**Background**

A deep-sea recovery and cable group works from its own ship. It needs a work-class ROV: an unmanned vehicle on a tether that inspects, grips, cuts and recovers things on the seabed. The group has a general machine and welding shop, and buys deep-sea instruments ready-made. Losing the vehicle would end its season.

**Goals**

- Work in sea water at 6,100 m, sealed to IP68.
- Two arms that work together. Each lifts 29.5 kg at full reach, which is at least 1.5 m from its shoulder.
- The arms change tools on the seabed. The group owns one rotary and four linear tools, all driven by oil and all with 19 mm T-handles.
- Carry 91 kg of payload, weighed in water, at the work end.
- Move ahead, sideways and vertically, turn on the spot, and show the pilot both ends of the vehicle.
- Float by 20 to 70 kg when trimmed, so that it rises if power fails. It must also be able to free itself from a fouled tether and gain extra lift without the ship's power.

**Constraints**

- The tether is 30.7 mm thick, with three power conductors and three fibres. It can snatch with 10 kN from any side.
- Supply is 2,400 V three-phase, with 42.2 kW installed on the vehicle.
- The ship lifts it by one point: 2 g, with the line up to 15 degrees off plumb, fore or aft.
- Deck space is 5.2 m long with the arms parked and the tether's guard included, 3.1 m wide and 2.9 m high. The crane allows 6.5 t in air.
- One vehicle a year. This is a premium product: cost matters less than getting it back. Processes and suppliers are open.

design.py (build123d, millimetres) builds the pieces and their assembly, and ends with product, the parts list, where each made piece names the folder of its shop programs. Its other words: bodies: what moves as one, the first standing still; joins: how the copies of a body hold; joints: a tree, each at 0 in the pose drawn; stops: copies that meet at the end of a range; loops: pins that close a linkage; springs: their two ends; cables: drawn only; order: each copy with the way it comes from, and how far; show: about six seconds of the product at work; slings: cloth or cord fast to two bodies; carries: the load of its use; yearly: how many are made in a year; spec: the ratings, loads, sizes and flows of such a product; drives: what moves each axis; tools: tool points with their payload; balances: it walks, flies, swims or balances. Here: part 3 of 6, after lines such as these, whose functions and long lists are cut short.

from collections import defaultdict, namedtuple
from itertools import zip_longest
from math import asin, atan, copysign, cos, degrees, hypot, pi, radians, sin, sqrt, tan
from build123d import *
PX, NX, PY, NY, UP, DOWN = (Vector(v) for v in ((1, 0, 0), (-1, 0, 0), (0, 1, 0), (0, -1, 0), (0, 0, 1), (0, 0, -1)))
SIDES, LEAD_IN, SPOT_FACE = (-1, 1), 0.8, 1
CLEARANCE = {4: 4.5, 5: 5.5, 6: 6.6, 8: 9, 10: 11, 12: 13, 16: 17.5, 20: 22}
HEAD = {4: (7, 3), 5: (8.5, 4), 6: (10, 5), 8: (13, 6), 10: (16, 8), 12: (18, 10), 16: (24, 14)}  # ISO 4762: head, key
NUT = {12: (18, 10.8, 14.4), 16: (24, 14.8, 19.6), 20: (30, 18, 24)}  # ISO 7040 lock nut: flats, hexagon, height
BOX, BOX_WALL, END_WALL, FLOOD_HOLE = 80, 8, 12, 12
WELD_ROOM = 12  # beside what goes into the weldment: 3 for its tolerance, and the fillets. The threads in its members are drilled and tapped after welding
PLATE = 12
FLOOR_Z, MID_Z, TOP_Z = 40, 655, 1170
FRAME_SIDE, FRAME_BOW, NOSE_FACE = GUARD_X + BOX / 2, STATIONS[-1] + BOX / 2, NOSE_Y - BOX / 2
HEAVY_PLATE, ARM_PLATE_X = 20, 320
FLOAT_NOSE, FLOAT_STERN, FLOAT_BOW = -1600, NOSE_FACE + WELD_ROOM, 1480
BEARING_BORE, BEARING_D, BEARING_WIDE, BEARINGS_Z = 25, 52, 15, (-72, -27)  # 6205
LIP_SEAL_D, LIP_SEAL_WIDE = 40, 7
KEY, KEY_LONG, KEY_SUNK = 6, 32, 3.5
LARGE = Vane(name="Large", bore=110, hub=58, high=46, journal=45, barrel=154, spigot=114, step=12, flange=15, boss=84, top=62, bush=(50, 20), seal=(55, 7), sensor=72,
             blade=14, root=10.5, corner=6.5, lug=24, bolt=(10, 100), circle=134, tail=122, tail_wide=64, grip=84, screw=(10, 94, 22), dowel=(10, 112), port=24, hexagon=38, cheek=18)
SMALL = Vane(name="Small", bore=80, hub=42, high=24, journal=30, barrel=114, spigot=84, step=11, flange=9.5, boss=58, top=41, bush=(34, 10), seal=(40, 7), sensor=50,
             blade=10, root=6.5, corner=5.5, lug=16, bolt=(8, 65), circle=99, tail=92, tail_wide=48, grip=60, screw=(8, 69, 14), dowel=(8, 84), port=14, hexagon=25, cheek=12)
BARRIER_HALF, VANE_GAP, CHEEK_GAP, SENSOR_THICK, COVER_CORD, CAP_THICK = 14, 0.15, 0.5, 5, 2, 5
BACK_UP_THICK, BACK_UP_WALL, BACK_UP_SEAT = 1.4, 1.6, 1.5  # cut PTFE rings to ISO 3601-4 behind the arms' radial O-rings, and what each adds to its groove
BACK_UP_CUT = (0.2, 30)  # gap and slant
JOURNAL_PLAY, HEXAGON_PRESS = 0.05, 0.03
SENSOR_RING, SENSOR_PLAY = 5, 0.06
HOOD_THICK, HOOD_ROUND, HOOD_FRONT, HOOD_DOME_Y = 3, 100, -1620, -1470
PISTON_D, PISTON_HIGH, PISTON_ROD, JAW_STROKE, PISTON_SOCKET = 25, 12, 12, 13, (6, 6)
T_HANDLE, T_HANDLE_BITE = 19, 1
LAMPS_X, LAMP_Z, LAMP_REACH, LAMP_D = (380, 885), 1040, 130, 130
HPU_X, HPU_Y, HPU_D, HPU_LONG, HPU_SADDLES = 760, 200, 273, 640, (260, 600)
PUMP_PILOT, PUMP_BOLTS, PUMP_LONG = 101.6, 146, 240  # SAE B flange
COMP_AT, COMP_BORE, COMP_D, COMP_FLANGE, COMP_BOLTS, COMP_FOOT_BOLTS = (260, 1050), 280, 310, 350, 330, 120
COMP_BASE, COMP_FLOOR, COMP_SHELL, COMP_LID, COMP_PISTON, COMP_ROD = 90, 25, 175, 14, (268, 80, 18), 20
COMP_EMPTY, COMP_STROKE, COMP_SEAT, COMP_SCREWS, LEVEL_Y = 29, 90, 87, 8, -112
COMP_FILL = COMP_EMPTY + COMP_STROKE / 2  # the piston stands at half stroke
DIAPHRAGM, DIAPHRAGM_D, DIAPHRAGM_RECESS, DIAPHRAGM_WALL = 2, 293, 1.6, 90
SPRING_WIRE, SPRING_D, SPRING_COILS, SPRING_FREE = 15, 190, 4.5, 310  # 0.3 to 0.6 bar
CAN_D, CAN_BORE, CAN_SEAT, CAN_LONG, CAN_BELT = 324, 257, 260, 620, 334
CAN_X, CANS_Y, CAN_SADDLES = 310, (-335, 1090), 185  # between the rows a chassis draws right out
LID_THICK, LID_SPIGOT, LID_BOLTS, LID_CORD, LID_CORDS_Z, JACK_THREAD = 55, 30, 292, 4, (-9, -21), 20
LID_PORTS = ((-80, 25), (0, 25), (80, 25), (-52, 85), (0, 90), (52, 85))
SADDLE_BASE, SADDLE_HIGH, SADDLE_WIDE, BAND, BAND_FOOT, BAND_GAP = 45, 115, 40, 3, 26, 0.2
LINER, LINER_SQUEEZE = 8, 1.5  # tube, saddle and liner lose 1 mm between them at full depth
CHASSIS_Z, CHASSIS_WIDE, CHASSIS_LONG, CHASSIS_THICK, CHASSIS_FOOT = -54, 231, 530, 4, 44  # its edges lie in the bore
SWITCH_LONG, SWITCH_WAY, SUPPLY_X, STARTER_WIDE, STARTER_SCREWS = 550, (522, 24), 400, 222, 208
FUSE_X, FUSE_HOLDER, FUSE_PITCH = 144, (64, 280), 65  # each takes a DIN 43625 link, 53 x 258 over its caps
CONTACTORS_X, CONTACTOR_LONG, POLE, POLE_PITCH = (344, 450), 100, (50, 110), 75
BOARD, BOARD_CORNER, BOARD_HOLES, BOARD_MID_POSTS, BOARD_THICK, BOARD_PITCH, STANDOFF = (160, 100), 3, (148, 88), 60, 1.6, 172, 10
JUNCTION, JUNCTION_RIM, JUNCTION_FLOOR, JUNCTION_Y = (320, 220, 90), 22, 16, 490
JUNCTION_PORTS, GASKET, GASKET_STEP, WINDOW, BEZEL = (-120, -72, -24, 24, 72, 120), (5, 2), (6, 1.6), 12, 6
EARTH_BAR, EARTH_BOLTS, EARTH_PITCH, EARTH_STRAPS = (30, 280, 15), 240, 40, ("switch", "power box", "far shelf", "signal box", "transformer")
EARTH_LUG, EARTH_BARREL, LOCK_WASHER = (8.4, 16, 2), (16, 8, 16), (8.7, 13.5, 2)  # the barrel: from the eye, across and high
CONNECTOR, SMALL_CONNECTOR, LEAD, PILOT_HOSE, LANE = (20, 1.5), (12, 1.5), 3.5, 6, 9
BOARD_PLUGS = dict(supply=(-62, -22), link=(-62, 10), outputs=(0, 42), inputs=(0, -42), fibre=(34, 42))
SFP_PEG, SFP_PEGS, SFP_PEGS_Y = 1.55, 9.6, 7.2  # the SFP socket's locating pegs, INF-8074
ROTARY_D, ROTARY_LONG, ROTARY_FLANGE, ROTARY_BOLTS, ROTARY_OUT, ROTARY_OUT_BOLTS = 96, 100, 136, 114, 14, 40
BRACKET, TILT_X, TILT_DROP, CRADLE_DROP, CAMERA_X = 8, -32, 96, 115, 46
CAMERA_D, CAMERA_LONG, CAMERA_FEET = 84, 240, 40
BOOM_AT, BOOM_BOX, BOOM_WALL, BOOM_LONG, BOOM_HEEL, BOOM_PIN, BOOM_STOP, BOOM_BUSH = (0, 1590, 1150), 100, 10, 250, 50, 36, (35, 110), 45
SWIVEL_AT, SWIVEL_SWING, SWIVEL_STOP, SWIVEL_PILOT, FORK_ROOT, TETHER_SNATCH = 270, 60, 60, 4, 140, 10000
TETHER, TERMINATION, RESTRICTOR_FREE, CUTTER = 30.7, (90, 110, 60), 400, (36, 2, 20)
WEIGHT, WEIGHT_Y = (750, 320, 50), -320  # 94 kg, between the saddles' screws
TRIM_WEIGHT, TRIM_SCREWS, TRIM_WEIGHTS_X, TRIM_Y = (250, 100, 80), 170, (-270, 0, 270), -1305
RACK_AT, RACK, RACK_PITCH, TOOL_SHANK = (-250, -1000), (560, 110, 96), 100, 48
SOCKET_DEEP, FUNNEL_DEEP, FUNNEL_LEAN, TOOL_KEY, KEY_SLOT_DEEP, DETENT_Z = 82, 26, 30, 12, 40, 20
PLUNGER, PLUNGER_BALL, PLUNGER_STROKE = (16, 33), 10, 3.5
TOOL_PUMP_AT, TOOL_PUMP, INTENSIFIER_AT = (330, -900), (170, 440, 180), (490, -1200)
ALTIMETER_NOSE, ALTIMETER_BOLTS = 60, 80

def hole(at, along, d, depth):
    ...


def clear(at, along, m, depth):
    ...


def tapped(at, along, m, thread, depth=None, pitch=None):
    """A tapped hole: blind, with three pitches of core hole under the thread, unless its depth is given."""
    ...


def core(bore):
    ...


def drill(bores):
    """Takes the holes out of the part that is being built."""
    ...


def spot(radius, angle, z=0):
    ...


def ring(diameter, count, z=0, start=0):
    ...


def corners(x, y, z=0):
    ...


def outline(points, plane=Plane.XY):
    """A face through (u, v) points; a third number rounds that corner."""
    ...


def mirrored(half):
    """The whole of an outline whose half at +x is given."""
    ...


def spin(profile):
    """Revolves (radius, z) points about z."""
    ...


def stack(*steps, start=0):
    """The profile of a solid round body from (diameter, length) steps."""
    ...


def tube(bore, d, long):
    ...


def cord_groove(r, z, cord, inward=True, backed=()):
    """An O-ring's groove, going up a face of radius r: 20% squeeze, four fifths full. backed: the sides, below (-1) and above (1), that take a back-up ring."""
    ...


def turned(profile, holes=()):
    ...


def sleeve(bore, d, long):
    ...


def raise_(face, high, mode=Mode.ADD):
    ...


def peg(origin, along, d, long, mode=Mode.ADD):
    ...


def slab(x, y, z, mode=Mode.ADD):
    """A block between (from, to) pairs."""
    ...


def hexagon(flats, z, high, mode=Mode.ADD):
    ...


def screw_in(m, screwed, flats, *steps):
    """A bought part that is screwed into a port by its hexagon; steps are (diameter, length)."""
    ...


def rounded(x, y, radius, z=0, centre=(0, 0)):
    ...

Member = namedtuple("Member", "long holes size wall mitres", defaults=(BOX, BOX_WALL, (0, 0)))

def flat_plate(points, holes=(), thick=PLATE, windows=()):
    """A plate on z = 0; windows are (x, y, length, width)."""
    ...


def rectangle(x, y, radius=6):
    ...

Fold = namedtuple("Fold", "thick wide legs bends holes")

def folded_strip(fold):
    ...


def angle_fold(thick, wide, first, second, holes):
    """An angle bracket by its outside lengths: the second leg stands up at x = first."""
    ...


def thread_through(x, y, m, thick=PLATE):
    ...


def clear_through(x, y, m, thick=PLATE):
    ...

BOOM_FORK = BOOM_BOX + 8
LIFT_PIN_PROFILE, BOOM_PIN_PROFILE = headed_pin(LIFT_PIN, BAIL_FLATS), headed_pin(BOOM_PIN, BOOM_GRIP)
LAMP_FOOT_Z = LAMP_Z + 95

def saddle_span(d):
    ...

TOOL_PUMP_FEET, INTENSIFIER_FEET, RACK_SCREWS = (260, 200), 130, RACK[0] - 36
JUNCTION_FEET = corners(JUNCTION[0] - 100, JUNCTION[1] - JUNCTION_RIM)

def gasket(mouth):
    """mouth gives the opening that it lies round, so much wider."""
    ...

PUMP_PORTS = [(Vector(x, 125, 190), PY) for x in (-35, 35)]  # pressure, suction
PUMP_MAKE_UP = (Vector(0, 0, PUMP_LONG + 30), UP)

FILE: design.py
def make_pump():
    with BuildPart() as pump:
        spin([(0, 30), (15.05, 30), (15.05, -9), (PUMP_PILOT / 2 - 0.03, -9), (PUMP_PILOT / 2 - 0.03, 0), (60, 0), (60, 140), (0, 140)])
        with BuildSketch():
            Ellipse(PUMP_BOLTS / 2 + 16, 62)
            Circle(15.05, mode=Mode.SUBTRACT)
        extrude(amount=16)
        raise_(rounded(124, 170, 30, 70), PUMP_LONG - 70)
        slab((-30, 30), (60, 110), (75, 150))
        for port, way in (*PUMP_PORTS, PUMP_MAKE_UP):
            peg(port, -way, 30, 45)
        drill([clear(p, UP, 12, 16) for p in ring(PUMP_BOLTS, 2)])
    return pump.part


def make_pump_shaft():
    """SAE B: 7/8 inch, keyed."""
    with BuildPart() as shaft:
        spin(stack((22.22, 36), (30, 51.9), start=-58))
        slab((0, 13.9), (-3.17, 3.17), (-56, -26))
    return shaft.part


def through_stud(m, plate=PLATE):
    """The length of a stud that takes a lock nut under its plate."""
    return round(plate + NUT[m][2] + 2.5)


FILTER_PORTS = [(Vector(0, s * 80, 225), PY * s) for s in SIDES]


def make_filter():
    with BuildPart() as bowl:
        spin([(0, -through_stud(16)), (8, -through_stud(16)), (8, 0), (45, 0, 12), (45, 195), (55, 195), (55, 255, 6), (14, 255), (14, 280), (0, 280)])
        for port, way in FILTER_PORTS:
            peg(port, -way, 28, 35)
    return bowl.part


DIAPHRAGM_Z, COMP_WALL = COMP_SEAT - DIAPHRAGM_RECESS, (COMP_D - COMP_BORE) / 2


def compensator_screws(z):
    return ring(COMP_BOLTS, COMP_SCREWS, z, 180 / COMP_SCREWS)


COMP_PORTS, COMP_DRAINS, COMP_SERVICE, COMP_BLEED = ([(spot(COMP_D / 2, a, COMP_FLOOR + rise), spot(1, a)) for a in angles]
                                                     for angles, rise in (((270, 90), 15), ((222, 246, 294, 318, 342), 15), ((160, 190), 15), ((20,), 37)))
COMP_BASE_PROFILE = [(0, 0), (COMP_D / 2 - 2, 0), (COMP_D / 2, 2), (COMP_D / 2, COMP_BASE - 18), (COMP_FLANGE / 2, COMP_BASE - 18), (COMP_FLANGE / 2, COMP_BASE),
                     (COMP_D / 2 + 0.6, COMP_BASE), (COMP_D / 2 + 0.1, COMP_BASE - 0.5), (COMP_D / 2 + 0.1, COMP_SEAT), (DIAPHRAGM_D / 2 + 2, COMP_SEAT), (DIAPHRAGM_D / 2 + 2, DIAPHRAGM_Z),
                     (COMP_BORE / 2 + 1, DIAPHRAGM_Z), (COMP_BORE / 2, DIAPHRAGM_Z - 1), (COMP_BORE / 2, COMP_FLOOR), (0, COMP_FLOOR)]
COMP_BASE_HOLES = [*[tapped(p, DOWN, 8, 18, 18) for p in compensator_screws(COMP_BASE)], *[tapped(p, UP, 8, 15) for p in ring(COMP_FOOT_BOLTS, 2)],
                   *[tapped(p, -way, m, COMP_WALL + 1, COMP_WALL + 1, pitch) for ports, m, pitch in ((COMP_PORTS, 18, 1.5), (COMP_DRAINS + COMP_SERVICE, 12, 1.5), (COMP_BLEED, 8, 1)) for p, way in ports]]  # fittings are set with sealant: it holds 0.6 bar
COMP_SHELL_PROFILE = [(COMP_BORE / 2 + 1, 0), (COMP_D / 2 - 0.8, 0), (COMP_D / 2, 0.8), (COMP_D / 2, COMP_SHELL), (COMP_BORE / 2 + 1, COMP_SHELL), (COMP_BORE / 2, COMP_SHELL - 1), (COMP_BORE / 2, 1)]
COMP_LID_PROFILE = [(COMP_ROD / 2 + 0.1, -5), (COMP_BORE / 2 - 1, -5), (COMP_BORE / 2 - 0.1, -4), (COMP_BORE / 2 - 0.1, 0), (COMP_FLANGE / 2, 0), (COMP_FLANGE / 2, COMP_LID - 2), (COMP_FLANGE / 2 - 2, COMP_LID), (COMP_ROD / 2 + 0.1, COMP_LID)]
COMP_LID_HOLES = [*[clear(p, DOWN, 8, COMP_LID) for p in compensator_screws(COMP_LID)], tapped((0, LEVEL_Y, COMP_LID), DOWN, 12, COMP_LID + 5, COMP_LID + 5),
                  *[hole(p, DOWN, 20, COMP_LID + 5) for p in ring(-2 * LEVEL_Y, 2, COMP_LID)]]
COMP_PISTON_PROFILE = [(0, 0), (COMP_PISTON[0] / 2, 0, 4), (COMP_PISTON[0] / 2, COMP_PISTON[1]), (COMP_PISTON[0] / 2 - 8, COMP_PISTON[1]), (COMP_PISTON[0] / 2 - 8, COMP_PISTON[2] + 14),
                       (SPRING_D / 2 + 3, COMP_PISTON[2] + 14), (SPRING_D / 2 + 3, COMP_PISTON[2]), (0, COMP_PISTON[2])]
COMP_PISTON_HOLES = [tapped((0, 0, COMP_PISTON[2]), DOWN, 12, COMP_PISTON[2], COMP_PISTON[2])]
COMP_LID_Z, SPRING_SEAT = COMP_SEAT + COMP_SHELL, COMP_FILL + COMP_PISTON[2]
SPRING_FITTED = COMP_LID_Z - 5 - SPRING_SEAT
COMP_COLLAR, COMP_NUT = SPRING_FITTED - COMP_STROKE / 2, SPRING_FITTED + 5 + COMP_LID + COMP_STROKE / 2
COMP_ROD_SCREWED = COMP_PISTON[2] - 1
COMP_ROD_PROFILE = [(0, -COMP_ROD_SCREWED), (4.8, -COMP_ROD_SCREWED), (6, 1.2 - COMP_ROD_SCREWED), (6, -3.6), (4.7, -3.6), (4.7, 0), (12.5, 0), (12.5, COMP_COLLAR), (COMP_ROD / 2, COMP_COLLAR), (COMP_ROD / 2, COMP_NUT),
                    (6.3, COMP_NUT), (6.3, COMP_NUT + 4.2), (8, COMP_NUT + 4.2), (8, COMP_NUT + 20.5), (6.5, COMP_NUT + 22), (0, COMP_NUT + 22)]


def make_compensator_base():
    return turned(COMP_BASE_PROFILE, COMP_BASE_HOLES)


def make_compensator_shell():
    return turned(COMP_SHELL_PROFILE)


def make_compensator_lid():
    return turned(COMP_LID_PROFILE, COMP_LID_HOLES)


def make_compensator_piston():
    return turned(COMP_PISTON_PROFILE, COMP_PISTON_HOLES)


def make_compensator_rod():
    return turned(COMP_ROD_PROFILE)


def make_compensator_spring():
    return sleeve(SPRING_D - 2 * SPRING_WIRE, SPRING_D, SPRING_FITTED)


def make_diaphragm():
    wall, skirt, fold, t = COMP_BORE / 2, COMP_PISTON[0] / 2, (COMP_SEAT + COMP_FILL + DIAPHRAGM_WALL) / 2, DIAPHRAGM
    return turned([(0, COMP_FILL - t), (skirt + t, COMP_FILL - t, 6), (skirt + t, fold - t), (wall - t, fold - t), (wall - t, DIAPHRAGM_Z), (DIAPHRAGM_D / 2, DIAPHRAGM_Z), (DIAPHRAGM_D / 2, DIAPHRAGM_Z + t),
                   (wall, DIAPHRAGM_Z + t), (wall, fold, 2.5), (skirt, fold, 2.5), (skirt, COMP_FILL, 4), (0, COMP_FILL)])


# ==== Pressure housings and electrics

BELT_END = CAN_SADDLES - SADDLE_WIDE / 2 - 0.5  # the belt stands between the saddles
CAN_PROFILE = [p for s in SIDES for p in [(CAN_BORE / 2, s * (CAN_LONG / 2 - 38)), (CAN_SEAT / 2, s * (CAN_LONG / 2 - 35)), (CAN_SEAT / 2, s * (CAN_LONG / 2 - 4)), (CAN_SEAT / 2 + 1.5, s * CAN_LONG / 2),
                                          (CAN_D / 2, s * CAN_LONG / 2), (CAN_D / 2, s * BELT_END), (CAN_BELT / 2, s * BELT_END)][::-s]]
CAN_HOLES = [tapped(p, DOWN * s, 8, 27) for s in SIDES for p in ring(LID_BOLTS, 4, s * CAN_LONG / 2, 45)]
LID_R = CAN_SEAT / 2 - 0.05
LID_PROFILE = [(0, -LID_SPIGOT), (LID_R - 1, -LID_SPIGOT), (LID_R, 2 - LID_SPIGOT), *[p for z in LID_CORDS_Z[::-1] for p in cord_groove(LID_R, z, LID_CORD)], (LID_R, 0),
               (CAN_D / 2, 0), (CAN_D / 2, LID_THICK - 6), (CAN_D / 2 - 6, LID_THICK), (0, LID_THICK)]
LID_HOLES = [*[clear(p, DOWN, 8, LID_THICK) for p in ring(LID_BOLTS, 4, LID_THICK, 45)],  # two of its own screws jack the lid off
             *[h for p in ring(LID_BOLTS, 2, JACK_THREAD) for h in (clear(p + UP * (LID_THICK - JACK_THREAD), DOWN, 8, LID_THICK - JACK_THREAD), tapped(p, DOWN, 8, JACK_THREAD, JACK_THREAD))]]
CHASSIS_SCREWS = [Vector(s * 70, CHASSIS_Z + 30, -LID_SPIGOT) for s in SIDES]
LID_EARTH, LID_VENT = Vector(0, -90, LID_THICK), Vector(-60, -85, LID_THICK)
PORT_LID_HOLES = [*LID_HOLES, tapped(LID_EARTH, DOWN, 8, 14), tapped(LID_VENT, DOWN, 12, 14, LID_THICK + LID_SPIGOT, 1.5),
                  *[tapped((x, y, LID_THICK), DOWN, CONNECTOR[0], 18, LID_THICK + LID_SPIGOT, CONNECTOR[1]) for x, y in LID_PORTS], *[tapped(p, UP, 6, 14) for p in CHASSIS_SCREWS]]


def make_housing_tube():
    return turned(CAN_PROFILE, CAN_HOLES)


def make_blank_lid():
    return turned(LID_PROFILE, LID_HOLES)


def make_port_lid():
    return turned(LID_PROFILE, PORT_LID_HOLES)


def saddle_holes(d):
    return [clear((s * saddle_span(d) / 2, SADDLE_HIGH, SADDLE_WIDE / 2), NY, 10, SADDLE_HIGH) for s in SIDES]


def saddle(d):
    half = saddle_span(d) / 2 + BAND_FOOT / 2
    with BuildPart() as block:
        raise_(outline(rectangle((-half, half), (0, SADDLE_HIGH), 3)), SADDLE_WIDE)
        peg((0, SADDLE_BASE + d / 2, 0), UP, d, SADDLE_WIDE, Mode.SUBTRACT)
        drill(saddle_holes(d))
    return block.part


def band(d):
    """Stands a gap above the saddle, so that its screws draw it onto the housing."""
    leg = SADDLE_BASE + d / 2 - SADDLE_HIGH - BAND_GAP - BAND - 4.5
    bends = ((90, 4.5), (-180, d / 2 + LINER - LINER_SQUEEZE), (90, 4.5))
    return Fold(BAND, SADDLE_WIDE, (BAND_FOOT, leg, leg, BAND_FOOT), bends, [clear_through(BAND_FOOT / 2 + k * saddle_span(d), 0, 10, BAND) for k in (0, 1)])


def liner(d):
    """A rubber strip under the band: it is the clamp's spring."""
    return Fold(LINER, SADDLE_WIDE, (LINER, LINER), ((-180, d / 2),), [])


def make_housing_liner():
    return folded_strip(liner(CAN_D))


def make_motor_liner():
    return folded_strip(liner(HPU_D))


def make_housing_saddle():
    return saddle(CAN_D)


def make_motor_saddle():
    return saddle(HPU_D)


def make_housing_band():
    return folded_strip(band(CAN_D))


def make_motor_band():
    return folded_strip(band(HPU_D))


BOARD_POSTS = [*corners(*BOARD_HOLES), *ring(BOARD_MID_POSTS, 2, start=90)]
SLOTS = [Vector(BOARD[0] / 2 + 4 + k * BOARD_PITCH, 0, CHASSIS_THICK) for k in range(3)]
STARTER_FEET = {"Fuse bank": corners(FUSE_HOLDER[1] - 40, STARTER_SCREWS), "Contactor": corners(CONTACTOR_LONG - 30, STARTER_SCREWS), "Power supply": corners(*BOARD_HOLES)}
SWITCH_GEAR = [("Fuse bank", Pos(FUSE_X, 0, CHASSIS_THICK)), *[("Contactor", Pos(x, 0, CHASSIS_THICK)) for x in CONTACTORS_X], ("Power supply", Pos(SUPPLY_X, 0, 0) * Rot(180, 0, 0))]


def chassis_fold(long, screws, ways=()):
    return angle_fold(CHASSIS_THICK, CHASSIS_WIDE, long, CHASSIS_FOOT, [*[thread_through(p.X, p.Y, 4, CHASSIS_THICK) for p in screws], *ways,
                                                                         *[clear((long, p.X, p.Y - CHASSIS_Z), NX, 6, CHASSIS_THICK) for p in CHASSIS_SCREWS]])


CHASSIS = chassis_fold(CHASSIS_LONG, [slot + p for slot in SLOTS for p in BOARD_POSTS])
SWITCH_CHASSIS = chassis_fold(SWITCH_LONG, [(place * Pos(p)).position for piece, place in SWITCH_GEAR for p in STARTER_FEET[piece]], [hole((SWITCH_WAY[0], 0, CHASSIS_THICK), DOWN, SWITCH_WAY[1], CHASSIS_THICK)])


def make_chassis():
    return folded_strip(CHASSIS)


def make_switch_chassis():
    return folded_strip(SWITCH_CHASSIS)


def bare_board(*pegs):
    return flat_plate(rectangle((-BOARD[0] / 2, BOARD[0] / 2), (-BOARD[1] / 2, BOARD[1] / 2), BOARD_CORNER), [*pegs, *[hole(p, UP, 4.3, BOARD_THICK) for p in BOARD_POSTS]], BOARD_THICK)


def make_valve_board():
    return bare_board()


def make_telemetry_board():
    return bare_board(*[hole((BOARD_PLUGS["fibre"][0] + s * SFP_PEGS / 2, SFP_PEGS_Y, 0), UP, SFP_PEG, BOARD_THICK) for s in SIDES])


def make_standoff():
    with BuildPart() as post:
        hexagon(7, 0, STANDOFF)
        peg((0, 0, 0), DOWN, 4, 8)
        peg((0, 0, STANDOFF), DOWN, 4, 8, Mode.SUBTRACT)
    return post.part


def starter_base(piece, long):
    """It stands on two rails."""
    raise_(rounded(long, STARTER_WIDE, BOARD_CORNER), 6)
    slab((-long, long), (8 - STARTER_SCREWS / 2, STARTER_SCREWS / 2 - 8), (0, 2), Mode.SUBTRACT)
    drill([clear(p, UP, 4, 6) for p in STARTER_FEET[piece]])


def make_fuse_bank():
    """Six holders in two rows, three for each motor."""
    d, long = FUSE_HOLDER
    with BuildPart() as bank:
        starter_base("Fuse bank", long)
        slab((30 - long / 2, long / 2 - 30), (-FUSE_PITCH, FUSE_PITCH), (6, 7 + d / 2 + FUSE_PITCH))
        for row in (0, 1):
            for k in (-1, 0, 1):
                peg((-long / 2, k * FUSE_PITCH, 7 + d / 2 + row * FUSE_PITCH), PX, d, long)
    return bank.part


def make_contactor():
    """Three vacuum poles over their coils, current transformers and overload relay."""
    with BuildPart() as contactor:
        starter_base("Contactor", CONTACTOR_LONG)
        slab((-45, 45), (-POLE_PITCH - 22, POLE_PITCH + 22), (6, 45))
        for k in (-1, 0, 1):
            peg((0, k * POLE_PITCH, 45), UP, POLE[0], POLE[1] - 45)
    return contactor.part


def make_power_supply():
    with BuildPart() as supply:
        raise_(rounded(*BOARD, BOARD_CORNER), 6)
        drill([clear(p, UP, 4, 6) for p in STARTER_FEET["Power supply"]])
        slab((-64, 50), (-48, 48), (6, 56))
        slab((50, 64), (-36, 36), (6, 26))
    return supply.part


TRANSFORMER_PLUGS, TRANSFORMER_EARTH = [(Vector(x, 60, CAN_LONG / 2 + 110), UP) for x in (-70, 0, 70)], (Vector(0, -90, CAN_LONG / 2 + 70), UP)


def make_transformer():
    end = CAN_LONG / 2 + 50
    with BuildPart() as can:
        ribs = [(CAN_D / 2 + high, s * (CAN_SADDLES - SADDLE_WIDE / 2 - 8.2) + z) for s in SIDES for high, z in ((0, -8), (8, -8), (8, 8), (0, 8))]  # they stand between the saddles
        spin([(0, -end), (CAN_D / 2, -end, 25), *ribs, (CAN_D / 2, end - 30), (CAN_D / 2 + 12, end - 30), (CAN_D / 2 + 12, end), (0, end)])
        for port, way in TRANSFORMER_PLUGS:
            peg(port, -way, 32, 62)
        peg(TRANSFORMER_EARTH[0], DOWN, 13, 22)
    return can.part


CONNECTOR_HIGH, SMALL_CONNECTOR_HIGH = 62, 34


def make_connector():
    """A bulkhead socket with its keyed plug and locking sleeve."""
    return screw_in(CONNECTOR[0], 14, 27, (24, 18), (30, 24), (22, CONNECTOR_HIGH - 42))


def make_small_connector():
    return screw_in(SMALL_CONNECTOR[0], 8, 17, (14, 10), (17, 14), (12, SMALL_CONNECTOR_HIGH - 24))


def make_blanking_plug():
    return screw_in(CONNECTOR[0], 14, 27)


LID_SCREWS = [Vector(x * (JUNCTION[0] - JUNCTION_RIM) / 2, y * (JUNCTION[1] - JUNCTION_RIM) / 2, 0) for x, y in (*[(x, y) for x in (-1, -1 / 3, 1 / 3, 1) for y in SIDES], (-1, 0), (1, 0))]
WINDOW_HOLES = [clear(p, UP, 6, WINDOW) for p in LID_SCREWS]
JUNCTION_PORT_Z, TERMINAL_SCREWS, TERMINALS_Y, LAMP_SWITCH_Y, LAMP_SWITCH_HIGH = 48, 220, -20, -68, 36
BLADDER_SEAT, FILL_SEAT, BOX_EARTH = (Vector(s * JUNCTION[0] / 2, y, JUNCTION_PORT_Z) for s, y in ((1, 0), (-1, 65), (-1, -50)))

JUNCTION_HOLES = [*[tapped(p + UP * JUNCTION[2], DOWN, 6, 19) for p in LID_SCREWS], *[tapped(p, UP, 8, 15) for p in JUNCTION_FEET],
                  *[tapped((x, JUNCTION[1] / 2, JUNCTION_PORT_Z), NY, CONNECTOR[0], JUNCTION_RIM, JUNCTION_RIM, CONNECTOR[1]) for x in JUNCTION_PORTS],
                  *[tapped((s * TERMINAL_SCREWS / 2, y, JUNCTION_FLOOR), DOWN, 5, 9) for s in SIDES for y in (TERMINALS_Y, LAMP_SWITCH_Y)],
                  tapped(BLADDER_SEAT, NX, CONNECTOR[0], JUNCTION_RIM, JUNCTION_RIM, CONNECTOR[1]), tapped(FILL_SEAT, PX, 8, 10, JUNCTION_RIM, 1), tapped(BOX_EARTH, PX, 8, 14)]


def junction_mouth(z, wider=0):
    return rounded(*[size - 2 * (JUNCTION_RIM - wider) for size in JUNCTION[:2]], 12 + wider, z)


def make_junction_box():
    """The gasket lies in a step inside the screws, and the window closes on the rim."""
    with BuildPart() as box:
        raise_(rounded(*JUNCTION[:2], 12), JUNCTION[2])
        raise_(junction_mouth(JUNCTION_FLOOR), JUNCTION[2], Mode.SUBTRACT)
        raise_(junction_mouth(JUNCTION[2] - GASKET_STEP[1], GASKET_STEP[0]), GASKET_STEP[1], Mode.SUBTRACT)
        drill(JUNCTION_HOLES)
    return box.part


def make_junction_gasket():
    return gasket(lambda wider: junction_mouth(0, wider))


def make_junction_window():
    with BuildPart() as window:
        raise_(rounded(*JUNCTION[:2], 12), WINDOW)
        drill(WINDOW_HOLES)
    return window.part


def make_junction_bezel():
    with BuildPart() as bezel:
        raise_(rounded(*JUNCTION[:2], 12), BEZEL)
        raise_(junction_mouth(0), BEZEL, Mode.SUBTRACT)
        drill(WINDOW_HOLES)
    return bezel.part


EARTH_SEATS = [Vector(0, (k - 2) * EARTH_PITCH, EARTH_BAR[2]) for k in range(len(EARTH_STRAPS))]
EARTH_BAR_HOLES = [*[tapped(p, DOWN, 8, EARTH_BAR[2], EARTH_BAR[2]) for p in EARTH_SEATS], *[clear_through(0, s * EARTH_BOLTS / 2, 12, EARTH_BAR[2]) for s in SIDES]]


def make_earth_bar():
    """Each strap has a screw of its own, and the earth's way to the tether runs through no aluminium thread in the deck."""
    return flat_plate(rectangle(*[(-size / 2, size / 2) for size in EARTH_BAR[:2]], 0), EARTH_BAR_HOLES, EARTH_BAR[2])


def make_earth_lug():
    (eye, wide, thick), (reach, d, high) = EARTH_LUG, EARTH_BARREL
    with BuildPart() as lug:
        with BuildSketch():
            SlotCenterPoint((reach / 2, 0), (0, 0), wide)
            Circle(eye / 2, mode=Mode.SUBTRACT)
        extrude(amount=thick)
        peg((reach, 0, 0), UP, d, high)
    return lug.part


def make_bladder():
    """Keeps the oil in a box, a cover or a bell housing at the sea's pressure."""
    return screw_in(CONNECTOR[0], 14, 27, (24, 18), (70, 130))


def make_small_bladder():
    return screw_in(SMALL_CONNECTOR[0], 8, 17, (14, 12), (26, 36))


def make_lamp_switch():
    with BuildPart() as switch:
        slab((-TERMINAL_SCREWS / 2 - 10, TERMINAL_SCREWS / 2 + 10), (-17, 17), (0, 4))
        slab((-95, 95), (-17, 17), (4, LAMP_SWITCH_HIGH))
        drill([clear((s * TERMINAL_SCREWS / 2, 0, 0), UP, 5, 4) for s in SIDES])
    return switch.part


def make_terminal_rail():
    with BuildPart() as rail:
        slab((-TERMINAL_SCREWS / 2 - 10, TERMINAL_SCREWS / 2 + 10), (-17.5, 17.5), (0, 4))
        for k in range(12):
            slab((16 * k - 95.5, 16 * k - 80.5), (-26, 26), (4, 46))
        drill([clear((s * TERMINAL_SCREWS / 2, 0, 0), UP, 5, 4) for s in SIDES])
    return rail.part


# ==== Camera heads and instruments

ROTARY_FACE = ROTARY_LONG + ROTARY_OUT
ROTARY_OUT_HOLES = [tapped(p, DOWN, 8, ROTARY_OUT - 0.5, ROTARY_OUT - 0.5) for p in ring(ROTARY_OUT_BOLTS, 2, ROTARY_FACE, 90)]
ROTARY_PORTS = [(Vector(-ROTARY_D / 2 - 12, 0, z), NX) for z in (52, 78, 26)]


def make_rotary_case():
    with BuildPart() as case:
        spin([(0, 0), (ROTARY_FLANGE / 2, 0), (ROTARY_FLANGE / 2, 12), (ROTARY_D / 2, 12), (ROTARY_D / 2, ROTARY_LONG, 6), (15.03, ROTARY_LONG), (15.03, 30), (0, 30)])
        for port, way in ROTARY_PORTS:
            peg(port, -way, 11, 16)
        drill([clear(p, UP, 8, 12) for p in ring(ROTARY_BOLTS, 2, 0, 90)])
    return case.part


def make_rotary_output():
    return turned(stack((30, ROTARY_LONG + 0.5 - 30.1), (60, ROTARY_OUT - 0.5), start=30.1), ROTARY_OUT_HOLES)


HEEL = 35
PAN_LEG, CRADLE_SIDE = HEEL - TILT_X + BRACKET, TILT_X + ROTARY_FACE + BRACKET
PAN_BRACKET = angle_fold(BRACKET, ROTARY_FLANGE + 4, PAN_LEG, TILT_DROP + 70, [*[clear_through(HEEL, s * ROTARY_OUT_BOLTS / 2, 8, BRACKET) for s in SIDES],
                                                                                *[tapped((PAN_LEG, s * ROTARY_BOLTS / 2, TILT_DROP), NX, 8, BRACKET, BRACKET) for s in SIDES]])
CRADLE_LONG = CRADLE_SIDE + CAMERA_X + 24
CRADLE = angle_fold(BRACKET, 70, HEEL + CRADLE_DROP + BRACKET, CRADLE_LONG, [*[clear_through(HEEL, s * ROTARY_OUT_BOLTS / 2, 8, BRACKET) for s in SIDES],
                                                                              *[clear((HEEL + CRADLE_DROP + BRACKET, k * CAMERA_FEET / 2, CRADLE_SIDE + s * CAMERA_X), NX, 6, BRACKET) for s in SIDES for k in SIDES]])


def make_pan_bracket():
    return folded_strip(PAN_BRACKET)


def make_camera_cradle():
    return folded_strip(CRADLE)


CAMERA_Z, CAMERA_BACK = CAMERA_D / 2 + 14, -50
CAMERA_HOLES = [tapped((0, s * CAMERA_FEET / 2, 0), UP, 6, 15) for s in SIDES]
CAMERA_PLUG = (Vector(0, CAMERA_BACK - 25, CAMERA_Z), NY)


def lying(profile, z):
    """Revolves (radius, y) points about a level axis at height z."""
    revolve(outline(profile, Plane.XY.offset(z)), Axis((0, 0, z), PY))


def make_camera():
    """Stands on z = 0 and looks along +y."""
    r, front = CAMERA_D / 2, CAMERA_BACK + CAMERA_LONG
    with BuildPart() as camera:
        lying([(0, CAMERA_BACK - 25), (10, CAMERA_BACK - 25), (10, CAMERA_BACK), (r, CAMERA_BACK, 6), (r, front - 35), (r + 3, front - 35), (r + 3, front), (r - 6, front), (r - 12, front - 12), (0, front - 12)], CAMERA_Z)
        slab((-15, 15), (-32, 32), (0, 22))
        drill(CAMERA_HOLES)
    return camera.part


LAMP_STALK, LAMP_TRUNNION, LAMP_FORK = LAMP_FOOT_Z - LAMP_Z, 20, 48
LAMP_PLUG = (Vector(0, -85, LAMP_STALK), NY)


def lamp_body(d, z, shift=0):
    lying([(r, y + shift, *more) for r, y, *more in ((0, -85), (10, -85), (10, -60), (0.34 * d, -60, 10), (0.34 * d, 20), (d / 2, 60), (d / 2, 105), (d / 2 - 8, 105), (d / 2 - 12, 96), (0, 96))], z)


def make_arc_lamp():
    """It tilts about x on its trunnions, and looks along +y."""
    with BuildPart() as body:
        lamp_body(LAMP_D, 0, LAMP_TRUNNION)
        peg((-LAMP_FORK, 0, 0), PX, 20, 2 * LAMP_FORK)
    return body.part


def make_lamp_yoke():
    """The lamp is panned on the stud and tilted between the cheeks; the nut and two knobs clamp it."""
    with BuildPart() as fork:
        spin(stack((12, through_stud(12, BRACKET)), start=-through_stud(12, BRACKET)))
        slab((-LAMP_FORK - 5, LAMP_FORK + 5), (-15, 15), (0, LAMP_STALK + 15))
        slab((-LAMP_FORK, LAMP_FORK), (-15, 15), (6, LAMP_STALK + 15), Mode.SUBTRACT)
        for s in SIDES:
            peg((s * (LAMP_FORK + 5), 0, LAMP_STALK), PX * s, 22, 8)
    return fork.part


def make_flood_lamp():
    """It is aimed on its stud, and clamped by the nut."""
    with BuildPart() as body:
        lamp_body(0.8 * LAMP_D, LAMP_STALK)
        spin(stack((12, through_stud(12)), (28, LAMP_STALK - 20), start=-through_stud(12)))
    return body.part


def instrument(*steps, stud=(12, PLATE)):
    """An upright pressure case on a stud."""
    return turned(stack(stud, *steps, start=-stud[1]))


def make_search_sonar():
    return instrument((110, 170), (80, 15), (140, 110), (110, 12), stud=(12, through_stud(12)))


def make_altimeter():
    """Its transducer looks down through the deck."""
    return turned(stack((ALTIMETER_NOSE, PLATE - 1), (ALTIMETER_BOLTS + 16, 10), (ALTIMETER_NOSE, 160), (22, 30), start=1 - PLATE), [clear(p, UP, 6, 10) for p in ring(ALTIMETER_BOLTS, 2)])


def make_depth_gauge():
    return instrument((50, 170), (22, 30))


def make_compass():
    return instrument((90, 45), (70, 15))


FIRING_PLUGS = dict(zip(("command", "transponder", "release", "cutter"), ring(80, 4, 250, 225)))


def make_firing_unit():
    """A socket for each lead, round the arming plug that is fitted last before a dive."""
    with BuildPart() as unit:
        add(instrument((120, 220), (26, 50)))
        for p in FIRING_PLUGS.values():
            peg(p, DOWN, 20, 30)
    return unit.part


def make_transponder():
    return instrument((90, 30), (56, 35))


def make_strobe():
    return instrument((60, 30), (40, 30))


def make_radio_beacon():
    return instrument((60, 30), (10, 35))


def make_level_sensor():
    return instrument((28, 85), (14, 14))


def make_sensor_pod():
    return instrument((100, 50), (70, 12), stud=(16, through_stud(16, HOOD_THICK)))


SONAR_HEAD, SONAR_PLUG = (100, 150), (Vector(35, 0, 60), NX)


def make_avoidance_sonar():
    """Its foot lies on the actuator's flange; it looks along +x."""
    with BuildPart() as sonar:
        peg((0, 0, 0), UP, 60, 8)
        slab((-20, 45), (-10, 10), (8, 70))
        peg(SONAR_PLUG[0], PX, *SONAR_HEAD)
        drill([clear(p, UP, 8, 8) for p in ring(ROTARY_OUT_BOLTS, 2, 0, 90)])
    return sonar.part


# ==== Tether boom

BOOM = Member(BOOM_LONG, [], BOOM_BOX, BOOM_WALL)
BOOM_SEAT, BOOM_WAY = hole((BOOM_BOX / 2, 0, BOOM_HEEL), NX, BOOM_BUSH, BOOM_BOX), hole((0, BOOM_BOX / 2, BOOM_HEEL + 62), NY, 50, BOOM_WALL)


def make_boom():
    with BuildPart() as boom:
        Box(BOOM_BOX, BOOM_BOX, BOOM_LONG, align=(Align.CENTER, Align.CENTER, Align.MIN))
        Box(BOOM_BOX - 2 * BOOM_WALL, BOOM_BOX - 2 * BOOM_WALL, BOOM_LONG, align=(Align.CENTER, Align.CENTER, Align.MIN), mode=Mode.SUBTRACT)
        drill([BOOM_SEAT, BOOM_WAY])
    return boom.part


STOP_OFF = BOOM_BOX / 2 + BOOM_STOP[0] / 2
CHEEK_SEAT, FORK_SEAT = hole((0, 0, HEAVY_PLATE), DOWN, BOOM_PIN, HEAVY_PLATE), hole((0, 0, HEAVY_PLATE), DOWN, BOOM_BUSH, HEAVY_PLATE)


def make_boom_cheek():
    """Drawn in (y, z) about the boom's pin. It is welded to the end beam's face and underside, with a notch for the beam's corner."""
    root, under, back = FRAME_BOW - BOOM_AT[1], TOP_Z - BOX / 2 - BOOM_AT[2], FLOAT_BOW + WELD_ROOM - BOOM_AT[1]
    notch = [(root, under + 12), (root + 10, under + 12, 4), (root + 10, under - 10, 4), (root - 12, under - 10, 4), (root - 12, under)]
    return flat_plate([(root - BOX + 10, under), (root - BOX + 10, under - 40, 10), (root, -125, 30), (145, -105, 20), (145, -25, 20), (-25, 145, 20), (back, 145, 20), (back, 50, 6), (root, 50), *notch],
                      [CHEEK_SEAT], HEAVY_PLATE)


def make_boom_stop():
    return turned(stack((BOOM_STOP[0], BOOM_FORK)))


TERM_D, TERM_LONG, TERM_NOSE = TERMINATION
SWIVEL_STOPS = [Vector(s * (TERM_D + BOOM_STOP[0]) / 2, SWIVEL_STOP).rotate(Axis.Z, -s * SWIVEL_SWING) for s in SIDES]


def make_boom_fork():
    """One of the two plates that carry the termination, drawn about the swivel's axis."""
    stop, root, land = SWIVEL_STOPS[1], FORK_ROOT - SWIVEL_AT, BOOM_BOX / 2 - 8
    return flat_plate(mirrored([(land, root, 6), (land, root + 30, 20), (stop.X + 28, stop.Y - 24, 20), (stop.X + 28, stop.Y + 24, 20), (30, 50, 30)]), [FORK_SEAT], HEAVY_PLATE)


def make_swivel_stop():
    return turned(stack((BOOM_STOP[0], BOOM_BOX)))


BUSH_ROOM, BUSH_LONG = (BOOM_FORK - BOOM_BOX) / 2, BOOM_WALL + 6
BUSH_FLANGE = BUSH_ROOM - 0.2
BOOM_BUSH_PROFILE = [(BOOM_PIN / 2 + 0.05, -BUSH_LONG), (BOOM_BUSH / 2 - 0.5, -BUSH_LONG), (BOOM_BUSH / 2 + 0.04, 1 - BUSH_LONG), (BOOM_BUSH / 2 + 0.04, 0), (30, 0), (30, BUSH_FLANGE), (BOOM_PIN / 2 + 0.05, BUSH_FLANGE)]


def make_boom_bush():
    return turned(BOOM_BUSH_PROFILE)


def make_boom_pin():
    return turned(BOOM_PIN_PROFILE)


TERM_HUB, TERM_HUB_LONG, TERM_FLAT, TERM_BARB = 110, 70, BOOM_BOX / 2 - BUSH_ROOM, TERM_LONG + TERM_NOSE - 12
TRUNNION_R, TRUNNION_LONG = BOOM_PIN / 2 - 0.02, SWIVEL_PILOT + BUSH_ROOM + HEAVY_PLATE + 0.5
TRUNNION_PROFILE = [(CLEARANCE[16] / 2, 0), (TRUNNION_R - LEAD_IN, 0), (TRUNNION_R, LEAD_IN), (TRUNNION_R, TRUNNION_LONG), (CLEARANCE[16] / 2, TRUNNION_LONG)]


def make_trunnion():
    return turned(TRUNNION_PROFILE)


TERMINATION_PROFILE = [(20, -TERM_HUB_LONG), (TERM_HUB / 2 - 2, -TERM_HUB_LONG), (TERM_HUB / 2, 2 - TERM_HUB_LONG), (TERM_HUB / 2, 0), (TERM_D / 2, 0), (TERM_D / 2, TERM_LONG - 2), (TERM_D / 2 - 2, TERM_LONG), (25, TERM_LONG),
                       (25, TERM_BARB), (26.5, TERM_BARB), (26.5, TERM_BARB + 2), (23, TERM_LONG + TERM_NOSE), (16, TERM_LONG + TERM_NOSE), (16, 50)]
CUTTER_FLAT, CUTTER_ANVIL = hole((TERM_D / 2, 0, 75), NX, 50, 4), 17
CUTTER_SEAT = CUTTER_FLAT.at + NX * CUTTER_FLAT.depth
CUTTER_WAY = tapped(CUTTER_SEAT, NX, CUTTER[0], CUTTER[2] + 3, CUTTER_SEAT.X + CUTTER_ANVIL, CUTTER[1])  # it crosses the whole tether, and its flat floor is the anvil
TRUNNION_SEATS = [hole((0, s * TERM_FLAT, -TERM_HUB_LONG / 2), NY * s, BOOM_PIN, SWIVEL_PILOT) for s in SIDES]
TRUNNION_THREADS = [tapped(seat.at + seat.along * seat.depth, seat.along, 16, 25, 25) for seat in TRUNNION_SEATS]


def make_termination():
    """It swings on two trunnions, and a barb on its nose holds the bend restrictor. The tether's aramid is spread and potted in the cone; the resin is left out"""
    with BuildPart() as socket:
        spin(TERMINATION_PROFILE)
        for s in SIDES:
            slab((-TERM_HUB, TERM_HUB), (s * TERM_FLAT, s * TERM_HUB), (-TERM_HUB_LONG, 0), Mode.SUBTRACT)
        drill([*TRUNNION_SEATS, *TRUNNION_THREADS, CUTTER_FLAT, CUTTER_WAY])
    return socket.part


RESTRICTOR = TERM_NOSE + RESTRICTOR_FREE


def make_bend_restrictor():
    return turned([(24.4, 0), (TERM_D / 2, 0), (TERM_D / 2, TERM_NOSE + 20), (21, RESTRICTOR), (TETHER / 2 + 0.2, RESTRICTOR), (TETHER / 2 + 0.2, TERM_NOSE), (24.4, TERM_NOSE)])


def make_tether_cutter():
    """Its charge drives a bevelled ring blade, wider than the tether, onto the anvil."""
    blade, edge = core(CUTTER_WAY) / 2 - 0.1, CUTTER_ANVIL - CUTTER_SEAT.X
    return turned([(0, -CUTTER[2]), (blade - 4, -CUTTER[2]), (blade - 0.2, edge), (blade, edge), (blade, -CUTTER[2]), *stack((CUTTER[0], CUTTER[2]), (48, 55), (20, 15), start=-CUTTER[2])[1:]])


# ==== Drop weight, anodes, tools

WEIGHT_HOLES = [tapped((0, 0, WEIGHT[2]), DOWN, 16, 32)]


def make_drop_weight():
    return flat_plate(rectangle((-WEIGHT[0] / 2, WEIGHT[0] / 2), (-WEIGHT[1] / 2, WEIGHT[1] / 2), 30), WEIGHT_HOLES, WEIGHT[2])


def make_release_bolt():
    with BuildPart() as bolt:
        spin(stack((16, 40), (30, 50), (18, 20), start=-40))
        hexagon(32, 0, 14)
    return bolt.part


def make_trim_weight():
    return flat_plate(rectangle(*[(-size / 2, size / 2) for size in TRIM_WEIGHT[:2]], 10), [clear_through(s * TRIM_SCREWS / 2, 0, 10, TRIM_WEIGHT[2]) for s in SIDES], TRIM_WEIGHT[2])


ANODE = (70, 200, 35)


def make_anode():
    with BuildPart() as anode:
        extrude(rounded(*ANODE[:2], 20), ANODE[2], dir=UP, taper=10)
        drill([clear((0, 0, 0), UP, 10, ANODE[2])])
    return anode.part


SOCKETS, SOCKET_R, FUNNEL_FLARE = [(k - 2) * RACK_PITCH for k in range(5)], TOOL_SHANK / 2 + 1, FUNNEL_DEEP * tan(radians(FUNNEL_LEAN))
SOCKET_FLOOR, KEY_SLOT = RACK[2] - SOCKET_DEEP, TOOL_KEY + 1
RACK_HOLES = [*[clear_through(s * RACK_SCREWS / 2, 0, 10, RACK[2]) for s in SIDES], *[hole((x, 0, RACK[2]), DOWN, 12, RACK[2]) for x in SOCKETS],
              *[tapped((x, s * RACK[1] / 2, SOCKET_FLOOR + DETENT_Z), NY * s, PLUNGER[0], *[RACK[1] / 2 - SOCKET_R + 2] * 2) for x in SOCKETS for s in SIDES]]


def rack_body():
    with BuildPart() as rack:
        raise_(rounded(*RACK[:2], 20), RACK[2])
        for x in SOCKETS:
            peg((x, 0, RACK[2]), DOWN, 2 * SOCKET_R, SOCKET_DEEP, Mode.SUBTRACT)
    return rack.part


def make_tool_rack():
    """Each socket has a funnel, and a flared slot that turns the tool's key, and so its handle, toward the arms."""
    throat = RACK[2] - FUNNEL_DEEP
    with BuildPart() as rack:
        add(rack_body())
        for x in SOCKETS:
            add(Solid.make_cone(SOCKET_R, SOCKET_R + FUNNEL_FLARE, FUNNEL_DEEP, Plane((x, 0, throat))), mode=Mode.SUBTRACT)
            half = [(KEY_SLOT / 2, RACK[2] - KEY_SLOT_DEEP), (KEY_SLOT / 2, throat), (KEY_SLOT / 2 + FUNNEL_FLARE, RACK[2])]
            extrude(outline([(x + u, z) for u, z in mirrored(half)], Plane.XZ), RACK[1], dir=NY, mode=Mode.SUBTRACT)
        drill(RACK_HOLES)
    return rack.part


def make_plunger():
    (d, long), r = PLUNGER, PLUNGER_BALL / 2
    with BuildPart() as body:
        spin([(0, -long), (d / 2 - 1.3, -long), (d / 2, 1.3 - long), (d / 2, -1.3), (d / 2 - 1.3, 0), (r - 0.05, 0), (r - 0.05, -0.6), (r + 0.05, -0.6), (r + 0.05, -0.6 * long), (0, -0.6 * long)])
        hexagon(d / 2, -long, 6.4, Mode.SUBTRACT)
    return body.part


def make_plunger_ball():
    with BuildPart() as ball:
        with Locations((0, 0, PLUNGER_STROKE - PLUNGER_BALL / 2)):
            Sphere(PLUNGER_BALL / 2)
    return ball.part


TOOL_PORT, HANDLE_Z = (Vector(0, 55, SOCKET_DEEP + 50), PY), SOCKET_DEEP + 110
DETENT_DEEP = TOOL_SHANK / 2 - (SOCKET_R + PLUNGER_BALL / 2 - PLUNGER_STROKE - sqrt(2) * PLUNGER_BALL / 2)  # a square V that both balls just seat in; about 200 N frees it


def tool_body(d, long):
    """A shank for the rack with its lead-in, detent groove and key; the cylinder or motor, a hose stub and a T-handle."""
    r = TOOL_SHANK / 2
    spin([(0, 0), (r - 4, 0), (r, 7), (r, DETENT_Z - DETENT_DEEP), (r - DETENT_DEEP, DETENT_Z), (r, DETENT_Z + DETENT_DEEP), *stack((TOOL_SHANK, SOCKET_DEEP + 10), (d, long))[2:]])
    peg((0, 0, SOCKET_DEEP - KEY_SLOT_DEEP + TOOL_KEY / 2 + 1), NY, TOOL_KEY, RACK[1] / 2 - 5)
    peg(TOOL_PORT[0], NY, 14, 40)
    peg((0, 0, HANDLE_Z), NY, T_HANDLE, 105)
    peg((0, -105, HANDLE_Z - 45), UP, T_HANDLE + 0.2, 90)
    return SOCKET_DEEP + 10 + long


def tool_head(points, thick, z):
    extrude(outline([(y, z + rise) for y, rise in points], Plane.YZ), thick / 2, both=True)


def make_rotary_tool():
    with BuildPart() as tool:
        top = tool_body(84, 200)
        spin(stack((44, 50), (16, 70), start=top))
    return tool.part


def make_cable_cutter():
    with BuildPart() as tool:
        tool_head([(-30, 0), (30, 0), (50, 60), (50, 140), (-30, 140), (-30, 110), (15, 110), (15, 50), (-30, 50)], 40, tool_body(76, 190))
    return tool.part


def make_spreader():
    with BuildPart() as tool:
        tool_head(mirrored([(35, 0), (60, 50), (14, 200), (4, 200), (4, 50)]), 36, tool_body(84, 180))
    return tool.part


def make_jack():
    with BuildPart() as tool:
        spin(stack((50, 40), (80, 16), start=tool_body(90, 230)))
    return tool.part


def make_grabber():
    with BuildPart() as tool:
        tool_head(mirrored([(28, 0), (75, 70), (60, 150), (12, 180), (12, 165), (44, 138), (50, 80), (12, 40)]), 24, tool_body(64, 190))
    return tool.part


TOOL_PUMP_PORTS = [(Vector(s * (TOOL_PUMP[1] / 2 + 25), y, TOOL_PUMP[2] + 30), PX * s) for s in SIDES for y in (-35, 35)] + [(Vector(x, 0, TOOL_PUMP[2] + TOOL_PUMP[0] / 2 + 25), UP) for x in (-170, 30)]


def make_tool_pump():
    """A hydraulic motor drives a pump in one case, which keeps the tools' oil apart."""
    d, long, z = TOOL_PUMP
    with BuildPart() as unit:
        revolve(outline([(-long / 2, 0), (-long / 2, d / 2, 10), (long / 2, d / 2, 10), (long / 2, 0)], Plane.XY.offset(z)), Axis((0, 0, z), PX))
        for s in SIDES:
            x = s * TOOL_PUMP_FEET[0] / 2
            slab((x - 20, x + 20), (-TOOL_PUMP_FEET[1] / 2 - 15, TOOL_PUMP_FEET[1] / 2 + 15), (0, 14))
            slab((x - 8, x + 8), (-50, 50), (14, z - 40))
        for port, way in TOOL_PUMP_PORTS:
            peg(port, -way, 26, 30)
        drill([clear(p, UP, 10, 14) for p in corners(*TOOL_PUMP_FEET)])
    return unit.part


INTENSIFIER_PORTS = [(Vector(0, 125, 55), PY), *[(Vector(0, y, 120), UP) for y in (0, 26, 52, 78)], *[(Vector(-65, y, 55), NX) for y in (75, 45)]]


def make_intensifier():
    with BuildPart() as unit:
        for port, way in INTENSIFIER_PORTS[1:]:
            peg(port, -way, 18, 30)
        lying([(0, -100), (32, -100, 5), (32, -20), (45, -20), (45, 100, 5), (12, 100), (12, 125), (0, 125)], 55)
        slab((-INTENSIFIER_FEET / 2 - 14, INTENSIFIER_FEET / 2 + 14), (-25, 25), (0, 14))
        drill([clear((s * INTENSIFIER_FEET / 2, 0, 0), UP, 10, 14) for s in SIDES])
    return unit.part


# ==== Standard parts

def cap_screw(m, long):
    head, key = HEAD[m]
    with BuildPart() as screw:
        spin([(0, -long), (m / 2 - 0.5, -long), (m / 2, 0.5 - long), (m / 2, 0), (head / 2, 0), (head / 2, 0.9 * m), (head / 2 - 0.1 * m, m), (0, m)])
        hexagon(key, 0.45 * m, m, Mode.SUBTRACT)
    return screw.part


def nut(m):
    flats, body, high = NUT[m]
    with BuildPart() as piece:
        hexagon(flats, 0, body)
        spin([(0, body), (0.47 * flats, body), (0.4 * flats, high), (0, high)])
        peg((0, 0, 0), UP, m, high, Mode.SUBTRACT)
    return piece.part


def dowel(d, long):
    return turned([(0, 0), (0.4 * d, 0), (d / 2, d / 10), (d / 2, long - d / 10), (0.4 * d, long), (0, long)])


def wrapped_bush(bore, d, long):
    """Sold oversize; it takes its size from the hole."""
    return sleeve(bore + 0.03, d + 0.05, long)


def o_ring(bore, cord):
    with BuildPart() as piece:
        Torus((bore + cord) / 2, cord / 2)
    return piece.part


BACK_UPS = {"Large back-up ring": LARGE.spigot, "Small back-up ring": SMALL.spigot, "Piston back-up ring": PISTON_D, "Rod back-up ring": PISTON_ROD + 2 * BACK_UP_WALL}  # outside diameters


def back_up_ring(name):
    """Its slanting cut lets it spring into a closed groove; under pressure the two ends lie on each other."""
    d, (gap, slant) = BACK_UPS[name], BACK_UP_CUT
    with BuildPart() as piece:
        spin(tube(d - 2 * BACK_UP_WALL, d, BACK_UP_THICK))
        with Locations(Location((d / 2, 0, BACK_UP_THICK / 2), (slant, 0, 0))):
            Box(4 * BACK_UP_WALL, 4 * BACK_UP_THICK, gap, mode=Mode.SUBTRACT)
    return piece.part


def sensor_track(vane):
    return sleeve(vane.journal + 2 * SENSOR_RING + 0.1, vane.sensor - SENSOR_PLAY, SENSOR_THICK)


def sensor_target(vane):
    return sleeve(vane.journal - JOURNAL_PLAY + SENSOR_PLAY, vane.journal + 2 * SENSOR_RING - 0.6, SENSOR_THICK)


def u_cup(vane):
    """Its lips open toward -z, the oil."""
    r, wide, high = vane.journal / 2, (vane.seal[0] - vane.journal) / 2, vane.seal[1]
    return turned([(r + a * wide, b * high) for a, b in ((0.5, 0.45), (0.3, 0), (0.12, 0), (0, 0.18), (0.05, 1), (0.95, 1), (1, 0.18), (0.88, 0), (0.7, 0))])


def make_lip_seal():
    """Its water side is the face z = 0; its rubber rim is sold 0.25 oversize."""
    r, wide = BEARING_BORE / 2, (LIP_SEAL_D + 0.25 - BEARING_BORE) / 2
    return turned([(r + a * wide, b * LIP_SEAL_WIDE) for a, b in ((0.93, 0), (1, 0.1), (1, 0.9), (0.93, 1), (0.74, 1), (0.72, 0.28), (0.28, 0.28), (0.3, 0.95), (0.21, 0.95), (0, 0.72), (0.2, 0))])


def make_key():
    with BuildPart() as key:
        with BuildSketch():
            SlotOverall(KEY_LONG, KEY)
        extrude(amount=KEY)
    return key.part


# ==== Putting it together

places, bodies, joins = defaultdict(list), defaultdict(list, frame=[]), []
joints, drives, stops, loops, springs, slings, cables, tools = [], [], [], [], [], [], [], []
ends, benches, housings, rotors = {}, {}, {}, {}
OVER = Rot(0, 180, 0)
BLACK_HOSE, RED_HOSE, YELLOW_HOSE, EARTH_STRAP = "black rubber", "#7d2a16 rubber", "#d9a514 rubber", "#55701c rubber"


def numbers(vector):
    return [round(v, 4) + 0 for v in vector]
